Subject: Self-driving flatbed for carrying crates between workstations

Hello,

We run food factories and their stores, and our people spend hours a day pushing trolleys between the same few points. We want a driverless flatbed delivery robot with a touchscreen. It should learn a building, find its own way between taught stops without tape or wires in the floor, and take its orders from a standing person. We expect to need 300 a year. It is a mid-priced product: cost matters, but not above everything.

It carries 300 kg at 1.2 m/s. Usually that is a stack of 600 x 400 mm crates. Sometimes it is one box 300 mm deep, on the deck's centre line but at either end. The deck may be at most 350 mm high. Ramps are 5%, and the floors have hollows and humps of up to 12 mm along the robot's length. Some floors are wet in places.

It must fit gaps of 650 mm, turn round in a 1 m aisle and pass under conveyors at 1.2 m. Empty, it may weigh 85 kg, because our goods lift takes little more than robot and load together.

People will work around it. It has to stop within 1 m from full speed on the level, fully loaded, and have an emergency stop at each end. People lean on things, so allow for 200 N against the front of the screen's housing and a 250 N blow on the stop button up there. When it is switched off, one person must be able to push it out of the way, but it must not roll off by itself.

It should work 7 hours on a charge and refill within 5, at -10 to 45 °C. The charging dock is a separate product: two contacts on the robot's centre line, one above the other, 22 mm apart and centred 130 mm above the floor, giving 29.2 V and 10 A.

Regards,
Head of internal logistics

---

**Keeping the drive wheels on the floor**

The hard part of this brief is grip. The robot will weigh about 73 kg and carry 300 kg, so the driven tyres must pull 373 kg loaded and still behave at a fifth of that. On a 5% ramp the slope takes 373 × 9.81 × 0.05 = 183 N, and rolling adds about 66 N. A stop at 1.5 m/s² takes 560 N.

Two driven wheels near the middle and four castors let it turn on the spot. Fixed rigidly, six wheels don't share a floor with 12 mm hollows: the drive wheels hang. The usual cure is a spring over each drive wheel. But for the loaded stop a tyre needs 560/2/0.7 = 400 N at a friction of 0.7, so the pair would press on the floor with 800 N. The empty robot weighs only 716 N, so such springs would lift it off its castors.

So I let the payload make the grip. Each side gets a rocker, with the drive wheel 170 mm behind its pivot and the front castor 128 mm ahead. The rear castors are bolted straight to the chassis. With the load in the middle of the deck, each pivot takes 2943 × 310/490/2 = 931 N. The castor trails 22 mm, so the tyre gets 106/276 of that, 358 N, plus about 115 N empty. Both tyres together have some 945 N, and at a friction of 0.7 they hold 660 N. A 600 mm crate against the deck's stop bar stands 30 mm behind the middle, which leaves 876 N and 613 N, still more than the stop's 560.

The rocker swings 3.5° each way between metal stops, which puts the drive wheel 14 mm above or below the line of the castors. A small rubber buffer on each nose bears on the chassis, pressed 0.4 mm at rest, and steadies the body against nodding.

**Wheels and motors**

A geared motor would have to lie inboard of its wheel, and between the wheel's box and the chassis rail's web there are only 90 mm, where the arm swings. I buy 200 mm hub motors instead: 14 N m rated, 28 N m peak, direct drive, with a brake inside. The ramp asks (183 + 66) × 0.1/2 = 12.5 N m a wheel. At peak the pair gives 560 N, just the stop that I want. The spring brakes hold 2 × 16/0.1 = 320 N against 183 N on the ramp.

The arms are milled from 6061. Both turn on one S355 tube that runs right through the chassis. On a high sill a side's whole 373 × 9.81/2 = 1.83 kN can stand on its drive tyre, and the nose then presses on its lower stop with 1.83 × 170/58 = 5.4 kN. The axle carries both: its journal's shoulder sees 1.83 kN × 81 mm + 5.4 kN × 21 mm = 262 N m, about 200 MPa, and the thicker tube beside the rail about as much. That is within S355's 355 MPa, but the hub is rated for only 1.5 kN, so such sills need a stronger one.

**Height, from the floor up**

The wheel's top is at 200 mm and rises 10, so the lid of the lower body lies at 215. Above it I leave a gap of 46 mm for one laser scanner. On top of the mast it would miss legs and loaded pallets, and the load would blind it to the rear; in the gap it looks out on all sides past four slim posts. A 34 mm band hides the deck's frame and carries the corner lights. With the plate the deck comes to 300 mm.

The deck is 4.76 mm aluminium, 5.2 kg. In steel it would weigh 15 kg and use up most of what is left to 85 kg. It lies on a welded frame of 25.4 mm square steel tube with 2 mm walls. With the load at mid-span shared by both side tubes, each sees 1471 × 452/4 = 166 N m, or 123 MPa. An aluminium stop bar, 16 mm high and screwed to the deck from below, keeps boxes 42 mm off the mast's flange.

**Chassis and covers**

At 300 a year nothing here pays for press tools. The chassis is laser-cut and folded 3 mm steel: a tray, two rails, bulkheads, and 4.76 mm towers over the rear castors. The front posts stand on a cross bar 56 mm ahead of the rocker axle and the rear ones on the towers, so the load goes almost straight down to the wheels and the rails are free for large cable windows. The posts' threads are cut in a jig after welding, so weld distortion doesn't move the deck.

The skirt is one rolled strip of 1.21 mm steel. Folded aluminium boxes, sealed against the lid, keep spray from the drive wheels off the electrics. Two bought safety edges snap into aluminium C rails round the body. The rear stop, the main switch and the charging bars lie back far enough that the edge can be squeezed flat first.

**The mast that people lean on**

A push of 200 N at the top of the screen's housing acts 1031 mm above the floor. At the mast's foot that is 145 N m. The folded 150 × 40 mm steel box, 1.9 mm thick, has a section modulus of 11,100 mm³, so it sees only 13 MPa. The trouble is below, where eight M5 screws bring the moment into a thin deck. They pass through loose holes in the deck into a 6.35 mm plate in the frame, and two gussets carry the moment on round the front cross tube. A 1.9 mm plate backs the head's skin under the stop button.

**Power, stopping and pushing**

Computers, sensors, screen, lights, relays and brake coils draw about 75 W. I allow 65 W for driving, averaged over a day with its halts, 140 W in all. A 25.6 V, 40 Ah iron phosphate battery holds 1024 Wh, or 7.3 hours, and 10 A refills it in 4. It lies at the rear, where it balances the mast.

Stops, safety edges and the scanner's protective field feed one safety relay. It drops the brakes, orders a quick stop and, 1.2 s later, opens two contactors in series. To push the robot away, it is switched off and a button behind the head is held: a small battery of its own then frees the brakes. Letting go puts them back on.

The motor leads leave through the hollow shafts. The mast's cables cross the scanner's gap behind the front posts and pass through two push-pull plugs.

**Building and servicing**

The welded parts are coated first. Then come posts, arms, motors and castors, floor electrics, wheel boxes, battery and shelf. Skirt, bumper and lid follow, then the deck, mast and head. For service, two plugs and four deck screws free the deck with its mast. The safety edges peel off and bare the skirt's screws, and the castors come off from below.

**Check against the brief**

- 300 kg: met on the centre line. The most loaded rear castor has about 1.47 kN of its 1.96, in reverse with the box at the rear. The same box in a rear corner would overload one castor.
- Box at the mast: met standing, 120 mm ahead of the middle against the pivots' 180, but not shown in a safety stop. There I estimate that 300 kg may be centred only 130 mm ahead of the middle; further forward the rear castors lift and the body sinks on to its buffers. Against the mast's flange this box would be at 162. The stop bar holds it at 162 − 42 = 120, which leaves 10 mm for the estimate's error. Down a ramp the slope takes at least 0.05 × (300 − 72) = 11: missed on paper. The stop bar must move back or the quick stop soften, to be worked out for the box's height, which the buyer must give, and tested, on ramps too.
- 1.2 m/s: met on the level, at 115 rpm.
- 5% ramp: met on a dry floor with the crate stack, which needs a friction of about 0.3. With 300 kg at the rear edge the tyres need a friction of 0.6 or more: to be tested, and a wet ramp can beat it. The loaded rear castors need spring brakes too, lest it slide off; they cost money and current, and the button behind the head must free them too. Together they must hold the slope's 183 N but brake with no more than 560 − 320 = 240 N, or a stop at speed gets too hard for the load. Whether such a box must climb in the wet is a question for the buyer.
- Stop within 1 m: 0.48 m plus 0.12 m of response with the load in the middle; about 0.87 m estimated with the box at the rear. To be tested. Down a ramp that last case may need 1.7 m, and at 1 m/s still 1.2, the scanner's whole field. Ramps then need a lower speed limit, which isn't in the model yet and which the buyer hasn't been asked about.
- Hollows and humps of 12 mm: met, 14 each way. The buffers then leave the empty robot's tyres only about 40 N each, so its grip there on a wet floor is to be tested. From rest against a sill the small castors need a run-up; if the buyer's routes have sills, the castors must be larger.
- Wet floors: sealed boxes for the drive wheels, but the front castors' openings are bare and may need covers; to be tested.
- Deck 300 mm of 350, width 564 of 650, height 1067 of 1200: met.
- Turning circle: met, 900 mm of 1000 over the bumper's corners.
- Mass: I planned on 65 kg and the parts add up to about 73. Met, to be weighed.
- 200 N on the housing's front: the mast's walls hold, with 13 MPa of DC01's 140; its joints to head and frame are still to be worked out. But the empty robot's braked tyres grip with at most 2 × 115 × 0.7 = 161 N, so it slides back first: missed when empty. Held at the floor, it lifts a castor at an estimated 200 to 230 N there, depending on which way the castors point, but at only 140 N from the side and 107 N from behind. Castor brakes should end the sliding; ballast and a wider stance must keep 200 N from any side from toppling it, to be worked out within 85 − 73 = 12 kg, less what the other changes weigh, and the 650 mm gaps.
- 250 N on the stop button: to be tested.
- A stop at each end: met, on the head and in the rear skirt. Pushing when off: 66 N loaded on the level and 249 up a ramp, plus the motors' drag and the castors' turning; to be tested. Staying put on a ramp: met on a dry floor, 320 N from the brakes and, with the box at the rear, about 415 × 0.7 = 290 from the tyres' grip, against 183.
- Learning a building, finding its way without tape and taking orders from a standing person, with the screen's middle at 945 mm: to be tested with the software.
- 7 hours: missed in the cold, at full load without halts, and on any day with castor brakes and certified scanners. It is 7.3 on paper at room temperature, which spares them only 1024/7 − 140 = 6 W, where one wheel's brake alone takes 24 × 0.5 = 12 W. Fully loaded and without halts the tyres alone take 66 × 1.2 = 79 W, which leaves 6.6 at most, and near -10 °C the battery gives less. It must hold (75 + 79) × 7 = 1078 Wh plus what the motors' losses, the castor brakes, the scanners and the cold take. But 10 A refill at most 50 Ah, or 1280 Wh, in 5 hours, which spares all these (1280 − 1078)/7 = 29 W: if they need more, a stronger dock is a question for the buyer.
- Refill within 5 hours: 4 on paper, to be tested. If the electronics stayed on and took 2 A of the 10, it would be close to 5, and the larger battery's 1078 Wh, or 42 Ah, would take 42/8 = 5.3 hours. So the control board switches them off on the dock, and a person wakes the robot with the start and reset buttons. A battery of 50 Ah takes all 10 A for 5 hours and leaves the heater nothing, so the cold may call for the stronger dock too.
- -10 to 45 °C: to be tested for heat under the lid and for refilling the main battery in the cold; refilling the brakes' small battery is missed there. The cells mustn't be charged below freezing, so the battery has a 100 W heater that runs off the dock. From -10 to 10 °C its 8.5 kg take about 8.5 × 1 kJ × 20 = 170 kJ, or half an hour, and with the 4 hours of charging that makes 4.5. Until this is tested, docks belong in warmer rooms. The brakes' small battery has no heater and must be refilled there anyway, until it gets one or cells that charge at -10 °C.
- Dock contacts: met, on the centre line, 22 mm apart and centred at 130.
- Cost: not costed.

The posts leave the scanner about 337° of view, and I don't claim the driverless truck standard, ISO 3691-4. Among people it must meet it, with certified scanners that also see feet and anyone lying below this one's 215 mm; they cost money, room and current.

**It can still tip, slide and miss people**

The castor brakes, the ballast and wider stance, the certified scanners, the larger battery, the small one's heater, the ramps' speed limit and the stop bar's move or a softer quick stop hold up its release. The model that follows has none of them yet.

design.py (build123d, millimetres) builds the pieces and their assembly, and ends with product, the parts list, where each made piece names the folder of its shop programs. Its other words: bodies: what moves as one, the first standing still; joins: how the copies of a body hold; joints: a tree, each at 0 in the pose drawn; holds_by: the pair that keeps a setting, or hand, or load; stops: copies that meet at the end of a range; rolls: how it runs on the floor; cables: drawn only; order: each copy with the way it comes from, and how far; show: about six seconds of the product at work; along: threaded on before the wire is fixed; bends: pressed aside as the other moves; in_place: wound, tied or threaded where it sits; carries: the load of its use; yearly: how many are made in a year; spec: the ratings, loads, sizes and flows of such a product; drives: what moves each axis; tools: tool points with their payload. Part 1 of 3:

FILE: design.py
"""Flatbed AGV for 300 kg with a touchscreen mast. The front is toward -y, the robot's left toward +x."""
import math

from build123d import *


# ---------------------------------------------------------------- stock
SKIN = 1.21  # 18 gauge: skirt, band, head
LID_T = 1.52  # 16 gauge
SHEET = 1.9  # 14 gauge: mast, lugs, head frame
SHELF_T = 2.28  # 13 gauge
PLATE = 3.04  # 11 gauge: chassis
HEAVY = 4.76  # 3/16 inch
THICK = 6.35  # 1/4 inch
SEAM = 0.2  # root gap of a butt weld
CLEAR = {3: 3.4, 4: 4.5, 5: 5.5, 6: 6.6, 8: 9}  # ISO 273 clearance holes
PITCH = {3: 0.5, 4: 0.7, 5: 0.8, 6: 1, 8: 1.25, 12: 1.75}
SINK = {4: 9, 6: 13.5}  # countersinks for ISO 10642
CLINCH_HOLE, STANDOFF_HOLE, WELD_NUT_HOLE = 5.4, 4.2, 10.5  # M4 clinch nut, M3 clinch standoff, M8 weld nut to DIN 929
COVER_HOLE = 5  # M4, with room for the place of a welded lug
PANEL_HOLE, BUTTON_HOLE = 22.3, 16.2  # IEC 60947-5-1

# ---------------------------------------------------------------- body
DECK_W, DECK_L, DECK_R, DECK_Z = 540, 760, 95, 300
CORNER_X, CORNER_Y = DECK_W / 2 - DECK_R, DECK_L / 2 - DECK_R  # centre of every corner radius
UNDER_DECK = DECK_Z - HEAVY
BAND_R, BAND_H = DECK_R - 1, 34
SKIRT_R, SKIRT_Z, LID_Z = DECK_R - 2, 58, 215
SKIRT_X, SKIRT_Y = CORNER_X + SKIRT_R, CORNER_Y + SKIRT_R
UNDER_LID = LID_Z - LID_T
SEAM_X = -95  # the skirt is welded shut at the rear
LIGHT_H, LIGHT_ARC, LIGHT_Z = 22, 68, 279  # window in each corner of the band; arc in degrees
LENS_T, LENS_H, LENS_ARC = 3, 30, 82  # the lens laps the window
TAPE = 0.1  # bond line
LED_R, LED_T, LED_H = BAND_R - SKIN - LENS_T - 2 * TAPE, 2.5, 10
SLOT_W, SLOT_H, SLOT_Z = 80, 10, 151  # lower camera's slot
BUTTON_Y, BUTTON_Z = 233, (183, 150)  # start and reset, on the left side
REAR_X, REAR_Z = 142, 155  # main switch and second stop
RECESS_W, RECESS_D, RECESS_WINDOW = 65, 26, 60  # keeps both of them behind the safety edge's whole stroke
LUG_W, LUG_END = 20, 6.5
LUG_REACH, LUG_DROP = 17, 22  # screw from the outside of the wall; welded leg
LID_SCREW_X, LID_SCREW_Y = 152, 180
BAND_SCREW_X, BAND_SCREW_Y = 113, 160
BUMPER_H, BUMPER_D, BUMPER_R = 30, 14, 6
BUMPER_Z = SKIRT_Z + BUMPER_H / 2
CHAMBER, CHAMBER_AT = (4.5, 18), 9  # the safety edge's switching chamber, and its middle from the skirt
FOOT_LEG, FOOT_BARB, FOOT_PLAY = 1.5, 0.7, 0.1  # its two barbed legs snap into the rail
GROOVE_W, GROOVE_D, GROOVE_PITCH = 3, 1, 10
CARRIER_H, CARRIER_D, CARRIER_WALL, CARRIER_MOUTH, CARRIER_GAP = 20, 5.2, 1.3, 13, 1  # the bumper's C rail
CARRIER_SCREW_X, CARRIER_SCREW_Y = 60, (60, 260)
CARRIER_HOLE, SKIRT_SLOT = 5.5, 10  # M4, with room for the scatter of tray and skirt
LEAD_HOLE, LEAD_WAY = 6, 9  # the bush for the edge's lead sits in the tray and passes skirt and rail

# ---------------------------------------------------------------- chassis
TRAY_Z, TRAY_H, SKIRT_PLAY = 40, 46, 0.5  # the tray has no corner flanges, so the skirt springs to its shape
FLOOR = TRAY_Z + PLATE
TRAY_R = SKIRT_R - SKIN - SKIRT_PLAY  # to the outside of the flanges
TRAY_SIDE, TRAY_END = 560, 180  # length of the flanges
AXLE_Y, WHEEL_X, WHEEL_D, TYRE_W = -10, 223, 200, 50
WHEEL_HOLE = (61, 190)
POST_X, POST_Y = 163, 226  # y from the axle
CASTOR_X, CASTOR_Y = POST_X, 298  # y from the axle
CASTOR_H, CASTOR_D, CASTOR_TRAIL, CASTOR_BOLTS, CASTOR_PLATE = 90, 65, 22, (66, 56), 4
CASTOR_TYRE, CASTOR_GAP, CASTOR_TOP = 20, 12, (84, 74)
CASTOR_ROOM, CASTOR_SWAY = 62, 4  # radius that it swings in; a front castor moves so far back as its rocker dips
POST_AF, SPIGOT_D = 22.225, 12  # 7/8 inch bright hexagon bar
POST_THREAD, POST_STUD, POST_RELIEF, POST_RELIEF_W = 12, 15, 9.4, 3.15  # the threaded foot
POST_WAY, TAP_WAY = 30, 14  # in the lid; under a post's seat
TOWER_HALF, TOWER_OUT, TOWER_IN = 63, 39, 93  # half the inside width, and its ends from the swivel
TOWER_TOP = CASTOR_H + HEAVY
BEAM_W, BEAM_H, BEAM_L, BEAM_TOP, SEAT_L = 25.4, 15.875, 366, 140, 40  # 1 x 5/8 inch bar: the front posts' beam and the rear posts' seats
RAIL_X = CASTOR_X - TOWER_HALF - HEAVY  # outside of the web
RAIL_L, RAIL_TOP, RAIL_FLANGE, RAIL_SCREW_X = 636, 158, 31, 115
SHELF_ROWS, LIDAR_ROWS, FUSE_ROWS = (20, -190), (-250, -305), (190, 250)  # from the axle
RAIL_HOLES = sorted({s * y for y in SHELF_ROWS + LIDAR_ROWS for s in (1, -1)})
WINDOW, END_WINDOW, WINDOW_Z, WINDOW_PITCH = (96, 66), (56, 66), 104, 102  # cable ways in the rails
BULKHEAD_Y = (-228, CASTOR_Y - TOWER_IN - PLATE)  # their front faces, from the axle: under the rockers' noses and against the towers
TUBE, TUBE_WALL, FRAME_L, FRAME_PITCH = 25.4, 2, 660, 290  # deck frame
CRUSH_D, CRUSH_WALL, CRUSH_HOLE = 17.462, 2.1, 17.859  # the deck screws clamp through these sleeves; 11/16 inch tube, 45/64 inch drill
FRAME_Z, VENT_HOLE = UNDER_DECK - TUBE / 2, 4  # lets the air out of a tube that is welded shut
POST_L, FRONT_POST_L = (UNDER_DECK - TUBE - foot for foot in (TOWER_TOP + BEAM_H, BEAM_TOP))  # from shoulder to shoulder
SPIGOT_L, POST_TAP = 25, 18
BACKING_W, BACKING_FRONT, BACKING_WING = 196, -377, -350  # plate under the mast; its wings reach the side tubes
GUSSET_X, GUSSET_TIP, GUSSET_STRAP, GUSSET_HOOK = 66, 5, 8, 16  # two gussets under that plate hook round the cross tube
GROMMET_X, GROMMET_Y, GROMMET_HOLE = 215, -225, 35  # in the lidar's shadow of the front posts
COUPLER_Y, COUPLER_Z, COUPLER_HOLE, TAB_R = -297, 260, 20.3, 15.5  # the deck is unplugged here, with 20 mm of finger room all round
COUPLER_BACK, COUPLER_PLUG = 25, 50

# ---------------------------------------------------------------- suspension
# Each swing arm is a rocker with the drive wheel behind its pivot and a front castor ahead of it; the rear castors are fixed.
# The pivot lies ahead of the middle of a 300 long crate that stands against the load stop, and a rubber spring bears on each nose.
ARM_X, ARM_W, ARM_L, PIVOT_Z = CASTOR_X, 38, 170, 72
PIVOT_Y, ARM_RISE, ARM_REACH = AXLE_Y - ARM_L, WHEEL_D / 2 - PIVOT_Z, CASTOR_Y - ARM_L
SWING = 3.5  # degrees each way: the drive wheel 14 mm above or below the line of the castors
SWING_COS, SWING_SIN = math.cos(math.radians(SWING)), math.sin(math.radians(SWING))
ARM_BOSS, ARM_BELLY, ARM_END, ARM_RAMP, ARM_FILLET = 24, 2, ARM_L + 32, 72, 30
NOSE_END, NOSE_RAMP, NOSE_FILLET, BEAM_REACH = ARM_REACH + 32, 42, 12, POST_Y - ARM_L  # ahead of the pivot
PAD_T, PAD_SCREWS = 7.94, 40
NOSE_UNDER = CASTOR_H + PAD_T - PIVOT_Z
BEAM_UNDER = BEAM_TOP - BEAM_H - PIVOT_Z
NOSE_TOP = round(BEAM_UNDER * SWING_COS - (BEAM_REACH + BEAM_W / 2) * SWING_SIN, 1)  # the rising nose meets the beam
BULKHEAD_H = round(PIVOT_Z - FLOOR + (NOSE_UNDER + (BULKHEAD_Y[0] + ARM_L) * SWING_SIN) / SWING_COS, 1)  # the dipping nose meets the bulkhead
BUFFER_D, BUFFER_H, BUFFER_PLATE, BUFFER_STUD = 20, 15, 2, 10  # rubber buffer under the beam, M6
BUFFER_PRELOAD, BUFFER_POCKET = 0.4, 26  # pressed so far on a level floor; room for it to bulge
BUFFER_SEAT = round(BEAM_UNDER + BUFFER_PRELOAD - BUFFER_H, 1)
SHAFT_D, SHAFT_FLAT, SHAFT_PLAY = 20, 8, 0.05
CAP_T, CAP_L, CAP_SCREWS, CAP_HOLE, CAP_GAP, CAP_TAP = 9.53, 60, 38, 7, 0.5, 14
ARM_TOP = ARM_RISE + SHAFT_FLAT - CAP_GAP
PIVOT_TUBE, PIVOT_WALL, WELD_PLAY = 31.75, 7.94, 0.4  # 1 1/4 inch seamless tube; play in the rails' holes
JOURNAL_D, JOURNAL_PLAY, JOURNAL_TIP = 25, 0.03, 2.5  # 25 f7
CLIP_GROOVE, CLIP_SLOT, CLIP_T = 23.9, 1.3, 1.2  # DIN 471, 25 x 1.2
BUSH_OD, BUSH_L, BUSH_FLANGE, BUSH_T, SHIM_T, END_PLAY = 28, 16.5, 35, 1.5, 1, 0.2
SHOULDER_X, SHIM_X = (ARM_X + s * (ARM_W / 2 + BUSH_T + END_PLAY) for s in (-1, 1))
GROOVE_X = SHIM_X + SHIM_T
PIVOT_HALF = GROOVE_X + CLIP_SLOT + JOURNAL_TIP
WELL_X, WELL_HALF, WELL_OUT, WELL_SLOT = 186.5, 107, 265, 30  # inside of a wheel box; way for the motor shaft
WELL_SEAL, WELL_SQUEEZE, WELL_GRIP, WELL_LIP, WELL_PINCH = 2.2, 0.8, 7, 1.2, 0.15  # the lid squeezes its seal, whose jaws pinch the sheet
WELL_H = UNDER_LID - WELL_SEAL - FLOOR
WELL_FOOT, WELL_FOOT_L, WELL_FOOT_Y, WELL_STUD, WELL_STUD_PITCH = 21, 52, 68, 13, 34

# ---------------------------------------------------------------- mast and head
MAST_W, MAST_D, MAST_Y = 150, 40, -346
FLANGE_W, FLANGE_D, FLANGE_R = 188, 68, 8
MAST_SCREWS = [(s * x, y) for s in (1, -1) for x, y in ((48, -27), (84, -19), (84, 3), (48, 27))]
MAST_FOOT = DECK_Z + HEAVY
MAST_FLOAT = 7  # the deck's holes let the mast screws find the frame
LOAD_STOP, LOAD_STOP_FACE, LOAD_STOP_SCREWS, LOAD_STOP_TAP = (390, 9.525, 15.875), -270, 370, 12  # 3/8 x 5/8 inch bar; boxes stand against its rear face
MAST_WAY, MAST_BUSH_HOLE = 33, 28  # cable way through deck and flange; its bush in the backing plate
BOX_Z, BOX_D = 814, 92
EYE_W, EYE_H, EYE_Z = 78, 10, 827  # upper camera's window
HEAD_W, HEAD_H, HEAD_D, HEAD_R, TILT = 272, 182, 75, 38, 15
HEAD_Y, HEAD_FLOOR = -404, 854  # middle of the face; underside
HEAD_Z, HEAD_TOP = HEAD_FLOOR + HEAD_H / 2, HEAD_FLOOR + HEAD_H
MAST_H = HEAD_FLOOR - THICK - MAST_FOOT
COS, SIN = math.cos(math.radians(TILT)), math.sin(math.radians(TILT))
FACE_H = HEAD_H / COS
SCREEN_W, SCREEN_H, SCREEN_UP = 218, 136, 0
PANEL_W, PANEL_H, PANEL_T, PANEL_UP = 230, 150, 9, -3  # the display behind the window
PEEP_W, PEEP_H, PEEP_UP = 28, 7, 79  # window above the screen
TOP_X, TOP_Y = 77, -342  # stop button and lamp
VENT_D, VENT_ROWS, VENT_COLUMNS, VENT_RISE, VENT_STEP, VENT_FROM = 2.5, 9, 7, 9, 5.5, 22
HEAD_SCREWS = [(s * 60, y) for s in (1, -1) for y in (-394, -368)]
NECK_X, NECK_Y, NECK_D = 25, -373, 16  # cable holes in the head's floor
DOUBLER_W, FOOT_PLATE_Y, TOP_PLATE_Y = 192, (-425.8, -356.5), (-378.5, -309)  # doublers in the head, from its face to its frame
CAP_WAY, CAP_WAY_Y = (96, 52), -384  # the camera goes into its box here
BACK_WAY, BACK_SCREW_X, BACK_SCREW_UP, DRIVER_WAY = (234, 160), 125, (56, -36), 11  # frame in the back of the head
RELEASE_AT = (-90, 50)  # brake release button: across and down the head's back, where a hand steers the robot and no load reaches
STUD_X, STUD_UP, STUD_PITCH, STUD_HOLE = 126, 9, 92, 6
CLAMP_L, CLAMP_FOOT, CLAMP_RISER, CLAMP_TOE = 105, 7, -8.5, -19  # across, from the studs

# ---------------------------------------------------------------- electrics
FOOT = 3  # mounting feet of the bought units
SHELF_W, SHELF_Y = 252, (-209, 60)
ON_SHELF = RAIL_TOP + SHELF_T
BRACKET_Y, TONGUE_W, TONGUE_Y = (-330, -230), 96, -374
LEVEL_NUT = 2.7  # ISO 4035 M5; the lidar's bracket is levelled on four
BRACKET_Z = RAIL_TOP + LEVEL_NUT
LIDAR_Y, LIDAR_BASE, LIDAR_BASE_H, LIDAR_DOME, LIDAR_H, LIDAR_SCREWS = -270, 60, 48, 52, 95, 46
LIDAR_PORTS = {"supply": (1, 0), "data": (-1, 0), "fields": (-1, -16)}  # side, and y
CAMERA, CAMERA_SCREWS = (90, 20, 20), 45
UPPER_CAMERA_Y, LOWER_CAMERA_Y = -404, -365
ANTENNA_AT, ANTENNA_HOLE = [(160, -150), (160, -50)], 12.2
BLOCK, BLOCK_R, BLOCK_Z, BLOCK_SCREWS = (130, 56, 9), 6, 130, (114, 40)  # charging contacts
BLOCK_FLANGE, BLOCK_BOSS, BLOCK_PLAY = 5, (96, 48), 0.5  # the flange lies inside the skirt, so the bars stay behind the safety edge's whole stroke
BAR_L, BAR_W, BAR_PITCH, BAR_SCREWS, BAR_SUNK, BAR_PLAY = 84, 14, 22, 50, 3, 0.3
SLEEVE_D, SLEEVE_HOLE = 6, 6.2  # the terminal screws clamp metal on metal
BOARD_T, BOARD_R, STANDOFF_H, BOARD_HOLE, BOARD_MARGIN = 1.6, 3, 10, 3.2, 5
BOARD_Z = TRAY_Z + STANDOFF_H
POWER_BOARD, POWER_AT = (120, 80), (195, 146)
CONTROL_BOARD, CONTROL_AT = (130, 80), (0, -122)
POWER_SOCKETS = {"battery": (35, 22), "drives": (-35, 22), "dock": (48, -21), "converter": (-42, -27), "safety": (-28, -26), "driver": (-28, -33), "control": (-8, -30), "reserve": (8, -33)}
CONTROL_SOCKETS = {"power": (40, 32), "can": (8, 32), "button": (-26, 32), "safety": (-44, 32), "lamp": (16, -32), "left lights": (44, -32), "right lights": (-44, -32)}
# Bought units: body, pitch of the holes in their feet, and places.
BATTERY, BATTERY_FEET, BATTERY_AT = (178, 250, 132), (130, 266), [(0, 210)]
DRIVER, DRIVER_FEET, DRIVER_AT = (150, 96, 34), (110, 108), [(0, -20)]
CONVERTER, CONVERTER_FEET, CONVERTER_AT = (74, 62, 32), (54, 74), [(0, -300)]
CONTACTOR, CONTACTOR_FEET, CONTACTOR_AT = (40, 40, 56), (0, 54), [(-147, 140), (-190, 140)]
RELAY, RELAY_FEET, RELAY_AT = (45, 66, 80), (0, 78), [(-235, 145)]
COMPUTER, COMPUTER_FEET, COMPUTER_AT = (112, 120, 44), (80, 132), [(-45, -130)]
ROUTER, ROUTER_FEET, ROUTER_AT = (60, 84, 24), (0, 96), [(70, -130)]
IMU, IMU_FEET, IMU_AT = (36, 36, 20), (36, 36), [(0, AXLE_Y)]
RESERVE, RESERVE_FEET, RESERVE_AT = (76, 70, 42), (0, 82), [(66, 10)]  # the brakes' own battery
FUSE, FUSE_FEET, FUSE_AT = (24, 44, 20), (0, FUSE_ROWS[1] - FUSE_ROWS[0]), [(RAIL_SCREW_X, AXLE_Y + sum(FUSE_ROWS) / 2)]

UP = (Align.CENTER, Align.CENTER, Align.MIN)
DOWN = (Align.CENTER, Align.CENTER, Align.MAX)
SIDES = (1, -1)  # left, right


# ================================================================ helpers
def at(x=0, y=0, z=0, up=(0, 0, 1), right=None):
    """A place whose z points along up, and whose x along right."""
    right = right or ((0, 1, 0) if up[0] else (1, 0, 0))
    return Location(Plane((x, y, z), right, up))


def spots(pitch, centres=((0, 0),)):
    """The corners of a rectangle about each centre; a pitch of 0 leaves a pair."""
    return [(cx + x, cy + y) for cx, cy in centres for x in sorted({-pitch[0] / 2, pitch[0] / 2}) for y in sorted({-pitch[1] / 2, pitch[1] / 2})]


def rail_spots(rows):
    return [(s * RAIL_SCREW_X, AXLE_Y + y) for s in SIDES for y in rows]


def wall_places(radius, x, ys, z):
    """Places round the body, z facing out of it: at +-x on both ends and at +-y on both sides."""
    ends = [at(s * x, e * (CORNER_Y + radius), z, (0, e, 0)) for e in (-1, 1) for s in SIDES]
    return ends + [at(s * (CORNER_X + radius), e * y, z, (s, 0, 0)) for e in (-1, 1) for s in SIDES for y in ys]


def lug_places(radius, x, y, z):
    """Upright places of the screws inside a wall, x facing that wall."""
    return [at(*place.position, right=tuple(place.z_axis.direction)) for place in wall_places(radius - LUG_REACH, x, (y,), z)]


def folded(plane, path, thickness):
    """Section of a sheet that lies to the left of path, bent at an inner radius of one thickness."""
    points = [Vector(*p) for p in path]
    ways = [(b - a).normalized() for a, b in zip(points, points[1:])]
    lefts = [Vector(-w.Y, w.X) * thickness for w in ways]
    other = [points[0] + lefts[0], *(p + a + b for p, a, b in zip(points[1:], lefts, lefts[1:])), points[-1] + lefts[-1]]
    inward = [a.cross(b).Z > 0 for a, b in zip(ways, ways[1:])]
    with BuildSketch(plane) as section:
        with BuildLine():
            FilletPolyline(*points, radius=[thickness * (1 + i) for i in inward])
            FilletPolyline(*other, radius=[thickness * (2 - i) for i in inward])
            Line(points[0], other[0])
            Line(points[-1], other[-1])
        make_face()
    return section.sketch


def plan(radius, wall=0, z=0):
    """The body's outline at a corner radius; with wall, a ring of that thickness inside it."""
    with BuildSketch(Plane.XY.offset(z)) as outline:
        RectangleRounded(2 * (CORNER_X + radius), 2 * (CORNER_Y + radius), radius)
        if wall:
            RectangleRounded(2 * (CORNER_X + radius - wall), 2 * (CORNER_Y + radius - wall), radius - wall, mode=Mode.SUBTRACT)
    return outline.sketch


def turned(profile):
    """Half section (radius, z) of a round piece."""
    with BuildSketch(Plane.XZ) as section:
        Polygon(*profile, align=None)
    return section.sketch


def ring(inner, outer, z0, z1):
    return turned([(inner, z0), (outer, z0), (outer, z1), (inner, z1)])


def tapped(d, depth):
    """A blind thread below each current place, drilled three pitches deeper."""
    Cylinder(d / 2, depth, align=DOWN, mode=Mode.SUBTRACT)
    Cylinder((d - PITCH[d]) / 2, depth + 3 * PITCH[d], align=DOWN, mode=Mode.SUBTRACT)


def slab(box, z, thickness):
    """Outline of a plate from y = box[1][0] to box[1][1], box[0] wide."""
    width, (y0, y1) = box
    with BuildSketch(Plane.XY.offset(z)) as outline:
        with Locations((0, (y0 + y1) / 2)):
            RectangleRounded(width, y1 - y0, 2 * thickness)
    return outline.sketch


# ================================================================ places that pieces share
CASTORS = [(s * CASTOR_X, AXLE_Y + e * CASTOR_Y) for e in (-1, 1) for s in SIDES]
POSTS = [(s * POST_X, AXLE_Y + e * POST_Y) for e in (-1, 1) for s in SIDES]
QUARTERS = [at(x, y, 0) * Rot(0, 0, turn) for x, y, turn in ((CORNER_X, -CORNER_Y, -45), (-CORNER_X, -CORNER_Y, -135), (CORNER_X, CORNER_Y, 45), (-CORNER_X, CORNER_Y, 135))]
LID_LUGS = lug_places(SKIRT_R, LID_SCREW_X, LID_SCREW_Y, UNDER_LID)
BAND_LUGS = lug_places(BAND_R, BAND_SCREW_X, BAND_SCREW_Y, UNDER_DECK)
WELL_STUDS = [*spots((0, WELL_STUD_PITCH), [(WELL_X - WELL_STUD, WELL_FOOT_Y)]), (WHEEL_X + WELL_STUD_PITCH / 2, -WELL_HALF - WELL_STUD)]  # left box, y from the axle
UNIT_STUDS = spots(DRIVER_FEET, DRIVER_AT) + spots(CONVERTER_FEET, CONVERTER_AT) + spots(CONTACTOR_FEET, CONTACTOR_AT) + spots(RELAY_FEET, RELAY_AT)
BOX_STUDS = [(s * x, AXLE_Y + y) for s in SIDES for x, y in WELL_STUDS]
FLOOR_STUDS = UNIT_STUDS + BOX_STUDS
SHELF_STUDS = spots(COMPUTER_FEET, COMPUTER_AT) + spots(ROUTER_FEET, ROUTER_AT) + spots(IMU_FEET, IMU_AT) + spots(RESERVE_FEET, RESERVE_AT)
BATTERY_STUDS = spots(BATTERY_FEET, BATTERY_AT)
FUSE_STUDS = spots(FUSE_FEET, FUSE_AT)
STANDOFFS = [p for size, centre in ((POWER_BOARD, POWER_AT), (CONTROL_BOARD, CONTROL_AT)) for p in spots([v - 2 * BOARD_MARGIN for v in size], [centre])]
MAST_HOLES = [(x, MAST_Y + y) for x, y in MAST_SCREWS]
LOAD_STOP_HOLES = spots((LOAD_STOP_SCREWS, 0), [(0, LOAD_STOP_FACE - LOAD_STOP[1] / 2)])  # outside the frame's side tubes
GROMMETS = [(s * GROMMET_X, GROMMET_Y) for s in SIDES]
NECK_HOLES, TOP_HOLES = [(s * NECK_X, NECK_Y) for s in SIDES], [(s * TOP_X, TOP_Y) for s in SIDES]
BLOCK_WINDOW = at(0, SKIRT_Y, BLOCK_Z, (0, 1, 0))
BLOCK_PLACE = BLOCK_WINDOW * at(z=-SKIN - BLOCK_FLANGE)
RECESS_PLACES = [at(s * REAR_X, SKIRT_Y, REAR_Z, (0, 1, 0)) for s in SIDES]
SWITCH_PLACE, REAR_STOP_PLACE = (place * at(z=-RECESS_D) for place in RECESS_PLACES)
STOP_PLACES = [at(TOP_X, TOP_Y, HEAD_TOP, right=(0, 1, 0)), REAR_STOP_PLACE]
BUTTON_PLACES = [at(SKIRT_X, BUTTON_Y, z, (1, 0, 0)) for z in BUTTON_Z]
LAMP_PLACE = at(-TOP_X, TOP_Y, HEAD_TOP)
FACE = at(0, HEAD_Y, HEAD_Z, (0, -COS, SIN))  # outside of the face; y runs up it
BACK = at(0, HEAD_Y + HEAD_D, HEAD_Z, (0, COS, -SIN))  # outside of the back
RELEASE_PLACE = BACK * at(*RELEASE_AT)
BEHIND_FACE = FACE * at(z=-SKIN, up=(0, 0, -1), right=(-1, 0, 0))  # z points into the head
BACK_SCREWS = [(s * BACK_SCREW_X, -up) for s in SIDES for up in BACK_SCREW_UP]  # y runs down the back


def carrier_places(radius):
    return wall_places(radius, CARRIER_SCREW_X, CARRIER_SCREW_Y, BUMPER_Z)


def lead_places(radius):
    return [at(0, e * (CORNER_Y + radius), BUMPER_Z, (0, e, 0)) for e in (-1, 1)]


# ================================================================ chassis
def make_floor_tray():
    base_r = TRAY_R - 2 * PLATE
    with BuildPart() as tray:
        extrude(plan(base_r), PLATE)
        for turn, half, length in ((0, CORNER_X, TRAY_SIDE), (90, CORNER_Y, TRAY_END), (180, CORNER_X, TRAY_SIDE), (270, CORNER_Y, TRAY_END)):
            path = [(half, 0), (half + TRAY_R, 0), (half + TRAY_R, TRAY_H)]
            extrude(folded(Plane.XZ.rotated((0, 0, turn)), path, PLATE), length / 2, both=True)
        with BuildSketch():
            with Locations(*[(s * WHEEL_X, AXLE_Y) for s in SIDES]):
                RectangleRounded(*WHEEL_HOLE, 10)
            with Locations(*CASTORS[2:]):
                Circle(CASTOR_ROOM)
            for x, y in CASTORS[:2]:  # the front castors swing past the tray's edge
                with Locations((x, y + CASTOR_SWAY)):
                    Circle(CASTOR_ROOM)
                    Rectangle(2 * CASTOR_ROOM, 2 * CASTOR_ROOM, align=(Align.CENTER, Align.MAX))
                with Locations((x + math.copysign(CASTOR_ROOM, x), y - TOWER_OUT)):
                    Rectangle(CASTOR_ROOM, CASTOR_ROOM, align=(Align.CENTER, Align.MAX))
            for places, d in ((FLOOR_STUDS, 4), (BATTERY_STUDS, 5), (STANDOFFS, STANDOFF_HOLE)):
                with Locations(*places):
                    Circle(d / 2)
        extrude(amount=PLATE, mode=Mode.SUBTRACT)
        for places, d in ((carrier_places(TRAY_R), CLINCH_HOLE), (lead_places(TRAY_R), LEAD_HOLE)):
            with Locations(*[Pos(0, 0, -TRAY_Z) * place for place in places]):
                Hole(d / 2, 2 * PLATE)
    return tray.part


def make_chassis_rail():
    height = RAIL_TOP - FLOOR
    with BuildPart() as rail:
        extrude(folded(Plane.XZ, [(0, 0), (0, height - PLATE), (RAIL_FLANGE, height - PLATE)], PLATE), RAIL_L / 2, both=True)
        with BuildSketch(Plane.YZ):
            with Locations((0, WINDOW_Z - FLOOR)):
                RectangleRounded(*WINDOW, 15)
                with GridLocations(2 * WINDOW_PITCH, 0, 2, 1):
                    RectangleRounded(*END_WINDOW, 15)
            with Locations((0, PIVOT_Z - FLOOR)), GridLocations(2 * ARM_L, 0, 2, 1):  # at both ends, so that one rail serves left and right
                Circle((PIVOT_TUBE + WELD_PLAY) / 2)
            with Locations((0, BEAM_TOP - BEAM_H / 2 - FLOOR)), GridLocations(2 * POST_Y, 0, 2, 1):
                Rectangle(BEAM_W + WELD_PLAY, BEAM_H + WELD_PLAY)
        extrude(amount=-PLATE, mode=Mode.SUBTRACT)
        with Locations(*[(RAIL_SCREW_X - RAIL_X, y, height) for y in RAIL_HOLES]):
            Hole(5 / 2, 2 * PLATE)
    return rail.part


def make_castor_tower():
    drop = FLOOR - CASTOR_H
    path = [(-TOWER_HALF, drop), (-TOWER_HALF, 0), (TOWER_HALF, 0), (TOWER_HALF, drop)]
    with BuildPart() as tower:
        extrude(folded(Plane.XZ.offset(TOWER_OUT), path, HEAVY), TOWER_OUT + TOWER_IN, dir=(0, 1, 0))
        with Locations(*spots(CASTOR_BOLTS)):
            Hole(WELD_NUT_HOLE / 2)
        with Locations((0, CASTOR_Y - POST_Y)):
            Hole(TAP_WAY / 2)
    return tower.part


def make_bulkhead():
    length = CORNER_X + TRAY_R - PLATE - SEAM - RAIL_X
    with BuildPart() as bulkhead:
        with BuildSketch(Plane.XZ) as outline:
            Rectangle(length, BULKHEAD_H, align=Align.MIN)
            chamfer(outline.vertices().group_by(Axis.X)[-1], 8)  # clears the tray's bend, either way up
        extrude(amount=PLATE / 2, both=True)
    return bulkhead.part


def post_bar(length, holes):
    """Flat bar below z = 0. The four posts' threads are cut in one jig after the chassis is welded."""
    with BuildPart() as bar:
        Box(length, BEAM_W, BEAM_H, align=DOWN)
        with Locations(*holes):
            Hole(POST_THREAD / 2)
    return bar.part


def make_post_beam():
    return post_bar(BEAM_L, spots((2 * POST_X, 0)))


def make_post_seat():
    return post_bar(SEAT_L, [(0, 0)])


def hexagon_post(length):
    """Screwed in from above with a spanner, at 30 N m; its lower shoulder is z = 0."""
    r, t, g, s, top = POST_AF / 2 - 0.5, POST_THREAD / 2, POST_RELIEF / 2, SPIGOT_D / 2, length + SPIGOT_L
    with BuildPart() as post:
        revolve(turned([(0, -POST_STUD), (t - 1.2, -POST_STUD), (t, 1.2 - POST_STUD), (t, -POST_RELIEF_W), (g, -POST_RELIEF_W), (g, 0), (r, 0), (r + 3, 3),
                        (r + 3, length - 3), (r, length), (s, length), (s, top - 1), (s - 1, top), (0, top)]), Axis.Z)
        with BuildSketch():
            RegularPolygon(POST_AF / 2, 6, major_radius=False)
        extrude(amount=top, both=True, mode=Mode.INTERSECT)
        with Locations((0, 0, top)):
            tapped(6, POST_TAP)
    return post.part


def make_post():
    return hexagon_post(POST_L)


def make_front_post():
    return hexagon_post(FRONT_POST_L)


def wheel_box():
    """The left one, about the drive axle's foot on the tray. The skirt closes its outer side, and the lid its top."""
    foot = [(0, 4 * LID_T), (0, 0), (-WELL_FOOT, 0)]
    feet = (Plane((WELL_X, WELL_FOOT_Y, 0), (1, 0, 0), (0, -1, 0)), Plane((WHEEL_X, -WELL_HALF, 0), (0, 1, 0), (1, 0, 0)))
    flange, ledge = CORNER_X + TRAY_R - PLATE - 1, TRAY_H
    with BuildPart() as box:
        extrude(folded(Plane.XY, [(WELL_OUT, -WELL_HALF), (WELL_X, -WELL_HALF), (WELL_X, WELL_HALF), (WELL_OUT, WELL_HALF)], LID_T), WELL_H, dir=(0, 0, 1))
        for plane in feet:
            with Locations(plane):
                Box(4 * LID_T, 6 * LID_T, WELL_FOOT_L + 2 * LID_T, mode=Mode.SUBTRACT)  # bend reliefs
            extrude(folded(plane, foot[::-1], LID_T), WELL_FOOT_L / 2, both=True)
        with BuildSketch(Plane.XZ):  # clears the tray's flange and its bend
            Polygon((flange - 4, 0), (WELL_OUT, 0), (WELL_OUT, ledge), (flange, ledge), (flange, 4), align=None)
        extrude(amount=2 * WELL_HALF, both=True, mode=Mode.SUBTRACT)
        with BuildSketch(Plane.YZ.offset(WELL_X + 3 * LID_T)):  # open below, so that it drops over the shaft
            SlotCenterPoint((0, 0), (0, WHEEL_D / 2 + 8 - FLOOR), WELL_SLOT)
        extrude(amount=-5 * LID_T, mode=Mode.SUBTRACT)
        with Locations(*[(x, y, LID_T) for x, y in WELL_STUDS]):
            Hole(COVER_HOLE / 2, LID_T)
    return box.part


def make_left_wheel_box():
    return wheel_box()


def make_right_wheel_box():
    with BuildPart() as box:
        add(mirror(wheel_box(), Plane.YZ, mode=Mode.PRIVATE))
    return box.part


def make_box_seal():
    """Pushed on to the top edge of a wheel box; that edge is z = 0."""
    with BuildPart() as seal:
        for z0, z1, lip, mode in ((-WELL_GRIP, WELL_SEAL + WELL_SQUEEZE, WELL_LIP, Mode.ADD), (-WELL_GRIP, 0, -WELL_PINCH, Mode.SUBTRACT)):
            with BuildSketch(Plane.XY.offset(z0)), Locations((WELL_OUT, 0)):
                for grow, how in ((LID_T + lip, Mode.ADD), (-lip, Mode.SUBTRACT)):
                    RectangleRounded(2 * (WELL_OUT - WELL_X + grow), 2 * (WELL_HALF + grow), LID_T + grow, mode=how)
            extrude(amount=z1 - z0, mode=mode)
        split(bisect_by=Plane.YZ.offset(WELL_OUT), keep=Keep.BOTTOM)
    return seal.part


# ================================================================ suspension
def arm_outline():
    """The swing arm from the side, about its pivot: the nose for the castor, the tail for the motor."""
    corners = [(-NOSE_END, NOSE_UNDER), (-NOSE_RAMP, NOSE_UNDER), (-ARM_BOSS, -ARM_BOSS), (ARM_BOSS, -ARM_BOSS), (ARM_RAMP, ARM_BELLY), (ARM_END, ARM_BELLY),
               (ARM_END, ARM_TOP), (0, ARM_TOP), (-ARM_BOSS, NOSE_TOP), (-NOSE_END, NOSE_TOP)]
    with BuildSketch() as outline:
        with BuildLine():
            FilletPolyline(*corners, radius=[3, NOSE_FILLET, *[ARM_FILLET] * 3, 3, 3, *[ARM_FILLET] * 2, 3], close=True)
        make_face()
        SlotCenterPoint((ARM_L, ARM_RISE + SHAFT_D), (ARM_L, ARM_RISE), SHAFT_D, mode=Mode.SUBTRACT)  # seat of the motor shaft
    return outline.sketch


def make_swing_arm():
    with BuildPart() as arm:
        extrude(Plane.YZ * arm_outline(), ARM_W / 2, both=True)
        with Locations(*[at(s * ARM_W / 2, up=(s, 0, 0)) for s in SIDES]):
            CounterSinkHole(BUSH_OD / 2, BUSH_OD / 2 + BUSH_T, ARM_W, 90)  # H7 for the bushes
        with Locations(*[(x, y, NOSE_TOP) for x, y in spots((0, PAD_SCREWS), [(0, -ARM_REACH)])]):
            Hole(CLEAR[8] / 2)
        with Locations(*[(x, y, ARM_TOP) for x, y in spots((0, CAP_SCREWS), [(0, ARM_L)])]):
            tapped(6, CAP_TAP)
        with Locations((0, -BEAM_REACH, NOSE_TOP)):
            CounterBoreHole(6 / 2, BUFFER_POCKET / 2, NOSE_TOP - BUFFER_SEAT)  # the buffer's seat and thread
    return arm.part


def make_buffer_stud():
    r, b = 6 / 2, BUFFER_D / 2
    with BuildPart() as stud:
        revolve(turned([(0, -BUFFER_STUD), (r - 0.6, -BUFFER_STUD), (r, 0.6 - BUFFER_STUD), (r, 0), (b, 0), (b, BUFFER_PLATE), (0, BUFFER_PLATE)]), Axis.Z)
    return stud.part


def make_buffer_rubber():
    with BuildPart() as rubber:
        with Locations((0, 0, BUFFER_PLATE)):
            Cylinder(BUFFER_D / 2, BUFFER_H - BUFFER_PLATE, align=UP)
        fillet(rubber.edges().group_by(Axis.Z)[-1], 1.5)
    return rubber.part


def make_castor_pad():
    with BuildPart() as pad:
        with BuildSketch():
            RectangleRounded(CASTOR_TOP[0] + 6, CASTOR_TOP[1] + 6, 8)
        extrude(amount=PAD_T)
        with Locations(*spots(CASTOR_BOLTS), *spots((0, PAD_SCREWS))):
            Hole(8 / 2)
    return pad.part


def make_axle_cap():
    with BuildPart() as cap:
        with BuildSketch():
            RectangleRounded(ARM_W, CAP_L, 5)
            with Locations(*spots((0, CAP_SCREWS))):
                Circle(CAP_HOLE / 2, mode=Mode.SUBTRACT)
        extrude(amount=CAP_T)
    return cap.part


def make_rocker_axle():
    """Runs through both rails and carries a swing arm on each end."""
    o, b, j, g = PIVOT_TUBE / 2, PIVOT_TUBE / 2 - PIVOT_WALL, (JOURNAL_D - JOURNAL_PLAY) / 2, CLIP_GROOVE / 2
    end = [(o, SHOULDER_X - 0.5), (o - 0.5, SHOULDER_X), (j, SHOULDER_X), (j, GROOVE_X), (g, GROOVE_X), (g, GROOVE_X + CLIP_SLOT), (j, GROOVE_X + CLIP_SLOT),
           (j, PIVOT_HALF - 0.8), (j - 0.8, PIVOT_HALF), (b, PIVOT_HALF)]
    with BuildPart() as axle:
        revolve(turned([*end, *[(r, -z) for r, z in reversed(end)]]), Axis.Z)
    return axle.part


# ================================================================ carriers of the electrics
def make_computer_shelf():
    with BuildPart() as shelf:
        extrude(slab((SHELF_W, SHELF_Y), 0, SHELF_T), SHELF_T)
        for places, d in ((rail_spots(SHELF_ROWS), CLEAR[5]), (SHELF_STUDS, 4)):
            with Locations(*places):
                Hole(d / 2)
    return shelf.part


def make_lidar_bracket():
    with BuildPart() as bracket:
        extrude(slab((SHELF_W, BRACKET_Y), 0, SHELF_T), SHELF_T)
        extrude(slab((TONGUE_W, (TONGUE_Y, LIDAR_Y)), 0, SHELF_T), SHELF_T)  # the lower camera hangs here
        with Locations(*rail_spots(LIDAR_ROWS)):
            Hole(CLEAR[5] / 2)
        with Locations(*spots((LIDAR_SCREWS, LIDAR_SCREWS), [(0, LIDAR_Y)]), *spots((CAMERA_SCREWS, 0), [(0, LOWER_CAMERA_Y)])):
            Hole(CLEAR[3] / 2)
    return bracket.part


def make_contact_block():
    with BuildPart() as block:
        with BuildSketch():
            RectangleRounded(*BLOCK[:2], BLOCK_R)
        extrude(amount=BLOCK_FLANGE)
        with BuildSketch():
            RectangleRounded(*BLOCK_BOSS, BLOCK_R)
        extrude(amount=BLOCK[2])
        with BuildSketch(Plane.XY.offset(BLOCK[2])):
            with Locations(*spots((0, BAR_PITCH))):
                SlotOverall(BAR_L + BAR_PLAY, BAR_W + BAR_PLAY)
        extrude(amount=-BAR_SUNK, mode=Mode.SUBTRACT)
        with Locations(*spots((BAR_SCREWS, BAR_PITCH))):
            Hole(SLEEVE_HOLE / 2)
        with Locations(*spots(BLOCK_SCREWS)):
            Hole(COVER_HOLE / 2)
    return block.part


def make_charging_contact():
    with BuildPart() as bar:
        with BuildSketch():
            SlotOverall(BAR_L, BAR_W)
            with Locations(*spots((BAR_SCREWS, 0))):
                Circle(4 / 2, mode=Mode.SUBTRACT)
        extrude(amount=HEAVY)
    return bar.part


def bare_board(size):
    with BuildPart() as board:
        with BuildSketch():
            RectangleRounded(*size, BOARD_R)
            with Locations(*spots([v - 2 * BOARD_MARGIN for v in size])):
                Circle(BOARD_HOLE / 2, mode=Mode.SUBTRACT)
        extrude(amount=BOARD_T)
    return board.part


def make_power_board():
    return bare_board(POWER_BOARD)


def make_control_board():
    return bare_board(CONTROL_BOARD)


# ================================================================ lower body
def make_skirt():
    down = Pos(0, 0, -SKIRT_Z)
    with BuildPart() as skirt:
        extrude(plan(SKIRT_R, SKIN), UNDER_LID - SKIRT_Z)
        with Locations((SEAM_X, SKIRT_Y)):
            Box(SEAM, 10, 2 * LID_Z, mode=Mode.SUBTRACT)
        with BuildSketch(Plane.XZ.offset(SKIRT_Y)):
            with Locations((0, SLOT_Z - SKIRT_Z)):
                RectangleRounded(SLOT_W, SLOT_H, 3)
        extrude(amount=-SKIN, mode=Mode.SUBTRACT)
        with BuildSketch(Plane(down * BLOCK_WINDOW)):
            RectangleRounded(*[v + 2 * BLOCK_PLAY for v in BLOCK_BOSS], BLOCK_R + BLOCK_PLAY)
            with Locations(*spots(BLOCK_SCREWS)):
                Circle(4 / 2)
        extrude(amount=-SKIN, mode=Mode.SUBTRACT)
        with BuildSketch(*[Plane(down * place) for place in RECESS_PLACES]):
            RectangleRounded(RECESS_WINDOW, RECESS_WINDOW, 5)
        extrude(amount=-SKIN, mode=Mode.SUBTRACT)
        for places, width in ((carrier_places(SKIRT_R), CARRIER_HOLE), (lead_places(SKIRT_R), LEAD_WAY)):
            with BuildSketch(*[Plane(down * place) for place in places]):
                SlotOverall(width + SKIRT_SLOT - CARRIER_HOLE, width)
            extrude(amount=-SKIN, mode=Mode.SUBTRACT)
        with Locations(*[down * place for place in BUTTON_PLACES]):
            Hole(BUTTON_HOLE / 2, 2 * SKIN)
    return skirt.part


def make_stop_recess():
    """A shallow pan that is tacked behind a window of the skirt; the switch's collar bears on z = 0."""
    flat = RECESS_W - 4 * SKIN
    with BuildPart() as pan:
        Box(flat, flat, SKIN, align=DOWN)
        for turn in range(0, 360, 90):
            path = [(RECESS_W / 4, -SKIN), (RECESS_W / 2, -SKIN), (RECESS_W / 2, RECESS_D - SKIN)]
            extrude(folded(Plane.XZ.rotated((0, 0, turn)), path, SKIN), flat / 2 - SKIN, both=True)
        Hole(PANEL_HOLE / 2)
    return pan.part


def make_cover_lug():
    """An angle that is spot welded inside a wall and carries a clinch nut."""
    wall = LUG_REACH - SKIN
    with BuildPart() as lug:
        extrude(folded(Plane.XZ, [(wall, -LUG_DROP), (wall, 0), (-LUG_END, 0)], SHEET), LUG_W / 2, both=True)
        Hole(CLINCH_HOLE / 2)
    return lug.part


def make_lid():
    with BuildPart() as lid:
        extrude(plan(SKIRT_R), LID_T)
        screws = [(place.position.X, place.position.Y) for place in LID_LUGS]
        for places, d in ((screws, COVER_HOLE), (POSTS, POST_WAY), ([(0, LIDAR_Y)], LIDAR_DOME + 4), (GROMMETS, GROMMET_HOLE), (ANTENNA_AT, ANTENNA_HOLE)):
            with Locations(*places):
                Hole(d / 2)
    return lid.part


def front_half(section, gap):
    """A profile round the front half of the skirt, that ends gap short of the middle; its x runs out from the skirt, its y up."""
    with BuildPart() as strip:
        with BuildLine() as path:
            FilletPolyline((SKIRT_X, -gap), (SKIRT_X, -SKIRT_Y), (-SKIRT_X, -SKIRT_Y), (-SKIRT_X, -gap), radius=SKIRT_R)
        sweep(Plane((SKIRT_X, -gap, 0), (1, 0, 0), (0, -1, 0)) * section, path.line)
    return strip.part


def carrier_section():
    with BuildSketch() as section:
        with Locations((CARRIER_D / 2, 0)):
            RectangleRounded(CARRIER_D, CARRIER_H, 0.5)
            RectangleRounded(CARRIER_D - 2 * CARRIER_WALL, CARRIER_H - 2 * CARRIER_WALL, 0.5, mode=Mode.SUBTRACT)
        with Locations((CARRIER_D, 0)):
            Rectangle(CARRIER_D, CARRIER_MOUTH, mode=Mode.SUBTRACT)
    return section.sketch


def carrier_holes():
    """Places and sizes of the holes in the floor of the front rail."""
    floor = SKIRT_R + CARRIER_WALL
    return [(Pos(0, 0, -BUMPER_Z) * place, d) for places, d in ((carrier_places(floor), CARRIER_HOLE), (lead_places(floor), LEAD_WAY)) for place in places if place.position.Y < 0]


def make_bumper_rail():
    with BuildPart() as rail:
        add(front_half(carrier_section(), CARRIER_GAP))
        for place, d in carrier_holes():
            with Locations(place):
                Hole(d / 2, CARRIER_WALL + 0.5)
    return rail.part


def make_safety_edge():
    """Bought by the metre and bent round the corners. It peels out of its rail whole, and bares the skirt's screws."""
    back, hook, side = CARRIER_D + FOOT_PLAY, CARRIER_D - CARRIER_WALL - FOOT_PLAY, CARRIER_MOUTH / 2 - FOOT_PLAY
    with BuildSketch() as section:
        Rectangle(BUMPER_D, BUMPER_H, align=(Align.MIN, Align.CENTER))
        fillet(section.vertices().group_by(Axis.X)[-1], BUMPER_R)
        Rectangle(2 * back, CARRIER_H + 2 * FOOT_PLAY, mode=Mode.SUBTRACT)
        leg = [(back, side), (hook, side), (hook, side + FOOT_BARB), (CARRIER_WALL + 0.5, side - 0.5), (CARRIER_WALL + 0.5, side - FOOT_LEG), (back, side - FOOT_LEG)]
        for s in SIDES:
            Polygon(*[(x, s * y) for x, y in leg[::s]], align=None)
        with Locations((CHAMBER_AT, 0)):  # its conducting lining isn't drawn
            RectangleRounded(*CHAMBER, 2, mode=Mode.SUBTRACT)
        with Locations((BUMPER_D - GROOVE_D + GROOVE_W / 2, 0)), GridLocations(0, GROOVE_PITCH, 1, 2):
            Circle(GROOVE_W / 2, mode=Mode.SUBTRACT)
    return front_half(section.sketch, TAPE)


# ================================================================ deck
def arc_strip(radius, thickness, height, arc):
    """A curved strip about z, inside radius, that lies evenly either side of +x."""
    with BuildPart() as strip:
        with BuildSketch(Plane.XZ.rotated((0, 0, -arc / 2))):
            with Locations((radius - thickness / 2, 0)):
                Rectangle(thickness, height)
        revolve(axis=Axis.Z, revolution_arc=arc)
    return strip.part


def make_light_band():
    """Half of the band; two are butt welded and ground flush."""
    straight = LIGHT_ARC - math.degrees(LIGHT_H / BAND_R)  # between the window's round ends
    corners = [Pos(0, 0, LIGHT_Z - UNDER_DECK) * quarter for quarter in QUARTERS[:2]]
    window = arc_strip(BAND_R + 2, 6, LIGHT_H, straight)
    with BuildPart() as band:
        extrude(plan(BAND_R, SKIN), -BAND_H)
        split(bisect_by=Plane.XZ)
        with Locations(*[corner * Rot(0, 0, s * straight / 2) * at(BAND_R, up=(1, 0, 0)) for corner in corners for s in SIDES]):
            Hole(LIGHT_H / 2, 4)
        with Locations(*corners):
            add(window, mode=Mode.SUBTRACT)
    return band.part


def make_corner_lens():
    return arc_strip(BAND_R - SKIN - TAPE, LENS_T, LENS_H, LENS_ARC)


def square_tube(plane, length):
    with BuildPart() as tube:
        with BuildSketch(plane):
            RectangleRounded(TUBE, TUBE, 1.5 * TUBE_WALL)
            RectangleRounded(TUBE - 2 * TUBE_WALL, TUBE - 2 * TUBE_WALL, 0.5 * TUBE_WALL, mode=Mode.SUBTRACT)
        extrude(amount=length / 2, both=True)
    return tube.part


def make_frame_side_tube():
    with BuildPart() as tube:
        add(square_tube(Plane.XZ, FRAME_L))
        with Locations(*spots((0, 2 * POST_Y), [(0, AXLE_Y)])):
            Hole(CRUSH_HOLE / 2)
    return tube.part


def make_crush_sleeve():
    with BuildPart() as sleeve:
        Cylinder(CRUSH_D / 2, TUBE)
        Hole(CRUSH_D / 2 - CRUSH_WALL)
    return sleeve.part

def make_coupler_tab():
    """Hangs out and down from a side tube; about the middle of its socket."""
    reach, rise, root = GROMMET_X - POST_X - TUBE / 2, FRAME_Z - COUPLER_Z, TUBE / 2 - 1.5 * TUBE_WALL
    with BuildPart() as tab:
        with BuildSketch() as outline:
            Polygon((-reach, rise - root), (-TAB_R, -TAB_R), (TAB_R, -TAB_R), (TAB_R, TAB_R), (-reach, rise + root), align=None)
            fillet(outline.vertices().sort_by(Axis.X)[2:], 10)
            Circle(COUPLER_HOLE / 2, mode=Mode.SUBTRACT)
        extrude(amount=PLATE / 2, both=True)
    return tab.part


def make_frame_cross_tube():
    with BuildPart() as tube:
        add(square_tube(Plane.YZ, 2 * POST_X - TUBE))
        Hole(VENT_HOLE / 2, TUBE)
    return tube.part


def make_mast_backing_plate():
    """Welded to the front cross tube and to both side tubes; about the mast's middle."""
    side = POST_X - TUBE / 2 - SEAM
    half = [(BACKING_W / 2, BACKING_FRONT), (BACKING_W / 2, BACKING_WING), (side, -FRAME_L / 2), (side, -FRAME_PITCH - TUBE / 2)]
    with BuildPart() as plate:
        with BuildSketch() as outline:
            Polygon(*[(s * x, y - MAST_Y) for s in SIDES for x, y in half[::s]], align=None)
            fillet(outline.vertices().group_by(Axis.Y)[1], THICK)
            Circle(MAST_BUSH_HOLE / 2, mode=Mode.SUBTRACT)
        extrude(amount=THICK)
        with Locations(*MAST_SCREWS):
            Hole(5 / 2)
    return plate.part


def make_mast_gusset():
    """Takes the mast's moment from the backing plate into three walls of the cross tube; about that tube's middle, x rearward and y up."""
    wall, top, tip = TUBE / 2 + SEAM, TUBE / 2 - THICK, BACKING_FRONT + FRAME_PITCH + PLATE
    rim, hook = wall + GUSSET_STRAP, GUSSET_HOOK - wall
    with BuildPart() as gusset:
        with BuildSketch():
            with BuildLine():
                FilletPolyline((tip, top), (tip, top - GUSSET_TIP), (-rim, -rim), (rim, -rim), (rim, hook), (wall, hook), radius=[2, GUSSET_STRAP, GUSSET_STRAP, 2])
                FilletPolyline((wall, hook), (wall, -wall), (-wall, -wall), (-wall, top), radius=TUBE_WALL)
                Line((-wall, top), (tip, top))
            make_face()
        extrude(amount=HEAVY / 2, both=True)
    return gusset.part


def make_deck():
    with BuildPart() as deck:
        extrude(plan(DECK_R), HEAVY)
        with BuildSketch():
            with Locations((0, MAST_Y)):
                Circle(MAST_WAY / 2)
            with Locations(*MAST_HOLES):
                Circle(MAST_FLOAT / 2)
            with Locations(*LOAD_STOP_HOLES):
                Circle(CLEAR[5] / 2)
        extrude(amount=HEAVY, mode=Mode.SUBTRACT)
        for places, d in ((POSTS, 6), ([(place.position.X, place.position.Y) for place in BAND_LUGS], 4)):
            with Locations(*[(x, y, HEAVY) for x, y in places]):
                CounterSinkHole(CLEAR[d] / 2, SINK[d] / 2, counter_sink_angle=90)
    return deck.part


def make_load_stop():
    """Keeps a box so far off the mast that the rear castors stay down in a safety stop."""
    with BuildPart() as bar:
        with BuildSketch():
            RectangleRounded(*LOAD_STOP[:2], 3)
        extrude(amount=LOAD_STOP[2])
        fillet(bar.edges().group_by(Axis.Z)[-1], 1.5)
        with Locations(*[at(x, y, up=(0, 0, -1)) for x, y in spots((LOAD_STOP_SCREWS, 0))]):
            tapped(5, LOAD_STOP_TAP)
    return bar.part


# ================================================================ mast
def make_mast_flange():
    with BuildPart() as flange:
        with BuildSketch():
            RectangleRounded(FLANGE_W, FLANGE_D, FLANGE_R)
            Circle(MAST_WAY / 2, mode=Mode.SUBTRACT)
            with Locations(*MAST_SCREWS):
                Circle(CLEAR[5] / 2, mode=Mode.SUBTRACT)
        extrude(amount=HEAVY)
    return flange.part


def make_mast_channel():
    """Back and sides of the mast; the sides run on as the cheeks of the camera box."""
    x, back, nose, step = MAST_W / 2, MAST_D / 2, MAST_D / 2 - BOX_D, BOX_Z - MAST_FOOT
    with BuildPart() as channel:
        extrude(folded(Plane.XY, [(x, nose), (x, back), (-x, back), (-x, nose)], SHEET), MAST_H, dir=(0, 0, 1))
        with BuildSketch(Plane.YZ):
            with BuildLine():
                FilletPolyline((-back, 0), (-back, step), (nose, step), (nose, MAST_H), radius=[SHEET, 2 * SHEET])
                Polyline((nose, MAST_H), (nose - 10, MAST_H), (nose - 10, 0), (-back, 0))
            make_face()
        extrude(amount=MAST_W, both=True, mode=Mode.SUBTRACT)
    return channel.part


def make_mast_front():
    """Front of the mast, and floor and front of the camera box."""
    nose, step = MAST_D / 2 - BOX_D, BOX_Z - MAST_FOOT
    with BuildPart() as front:
        extrude(folded(Plane.YZ, [(nose, MAST_H), (nose, step), (-MAST_D / 2, step), (-MAST_D / 2, 0)], SHEET), MAST_W / 2 - SHEET - SEAM / 2, both=True)
        with BuildSketch(Plane.XZ.offset(-nose)):
            with Locations((0, EYE_Z - MAST_FOOT)):
                RectangleRounded(EYE_W, EYE_H, 3)
        extrude(amount=-SHEET, mode=Mode.SUBTRACT)
        with Locations(*[(x, y, step) for x, y in spots((CAMERA_SCREWS, 0), [(0, UPPER_CAMERA_Y - MAST_Y)])]):
            Hole(CLEAR[3] / 2, 2 * SHEET)
    return front.part


def make_mast_cap():
    with BuildPart() as cap:
        with BuildSketch() as outline:
            with Locations((0, MAST_D / 2)):
                Rectangle(MAST_W, BOX_D, align=(Align.CENTER, Align.MAX))
            fillet(outline.vertices().group_by(Axis.Y)[-1], 2 * SHEET)
            with Locations((0, CAP_WAY_Y - MAST_Y)):
                RectangleRounded(*CAP_WAY, 3, mode=Mode.SUBTRACT)
        extrude(amount=THICK)
        with Locations(*[(x, y - MAST_Y) for x, y in HEAD_SCREWS]):
            Hole(5 / 2)
    return cap.part


# ================================================================ head
def make_head_wrap():
    """Top, sides and floor of the head in one strip, about the middle of the face."""
    face = Plane((0, 0, 0), (1, 0, 0), (0, -COS, SIN))
    vents = [(VENT_FROM + column * VENT_STEP, (row - (VENT_ROWS - 1) / 2 + column % 2 / 2) * VENT_RISE) for column in range(VENT_COLUMNS) for row in range(VENT_ROWS)]
    with BuildPart() as wrap:
        with BuildSketch(Plane.XZ):
            RectangleRounded(HEAD_W, HEAD_H, HEAD_R)
            RectangleRounded(HEAD_W - 2 * SKIN, HEAD_H - 2 * SKIN, HEAD_R - SKIN, mode=Mode.SUBTRACT)
            with Locations((0, -HEAD_H / 2)):
                Rectangle(SEAM, 10, mode=Mode.SUBTRACT)
        extrude(amount=2 * HEAD_D, both=True)
        split(bisect_by=face.offset(-SKIN - SEAM), keep=Keep.BOTTOM)
        split(bisect_by=face.offset(SKIN + SEAM - HEAD_D * COS), keep=Keep.TOP)
        with BuildSketch(Plane.YZ):
            with Locations(*[(y + z * SIN / COS, z) for y, z in vents]):
                Circle(VENT_D / 2)
        extrude(amount=HEAD_W, both=True, mode=Mode.SUBTRACT)
        for places, z, d in ((TOP_HOLES, HEAD_H / 2, PANEL_HOLE), (HEAD_SCREWS, -HEAD_H / 2, CLEAR[5]), (NECK_HOLES, -HEAD_H / 2, NECK_D)):
            with Locations(*[(x, y - HEAD_Y, z) for x, y in places]):
                Hole(d / 2, 2 * SKIN)
    return wrap.part


def make_head_foot_plate():
    """Carries a push on the head from its face into the four screws."""
    with BuildPart() as plate:
        extrude(slab((DOUBLER_W, FOOT_PLATE_Y), 0, PLATE), PLATE)
        for places, d in ((HEAD_SCREWS, CLEAR[5]), (NECK_HOLES, NECK_D + 8)):
            with Locations(*places):
                Hole(d / 2)
    return plate.part


def make_head_top_plate():
    """Takes a blow on the stop button."""
    with BuildPart() as plate:
        extrude(slab((DOUBLER_W, TOP_PLATE_Y), 0, SHEET), SHEET)
        with Locations(*TOP_HOLES):
            Hole(PANEL_HOLE / 2 + 0.35)
    return plate.part


def make_head_face():
    with BuildPart() as face:
        with BuildSketch():
            RectangleRounded(HEAD_W, FACE_H, HEAD_R + 0.5)
            with Locations((0, SCREEN_UP)):
                RectangleRounded(SCREEN_W, SCREEN_H, 1, mode=Mode.SUBTRACT)
            with Locations((0, PEEP_UP)):
                RectangleRounded(PEEP_W, PEEP_H, 1, mode=Mode.SUBTRACT)
        extrude(amount=-SKIN)
    return face.part
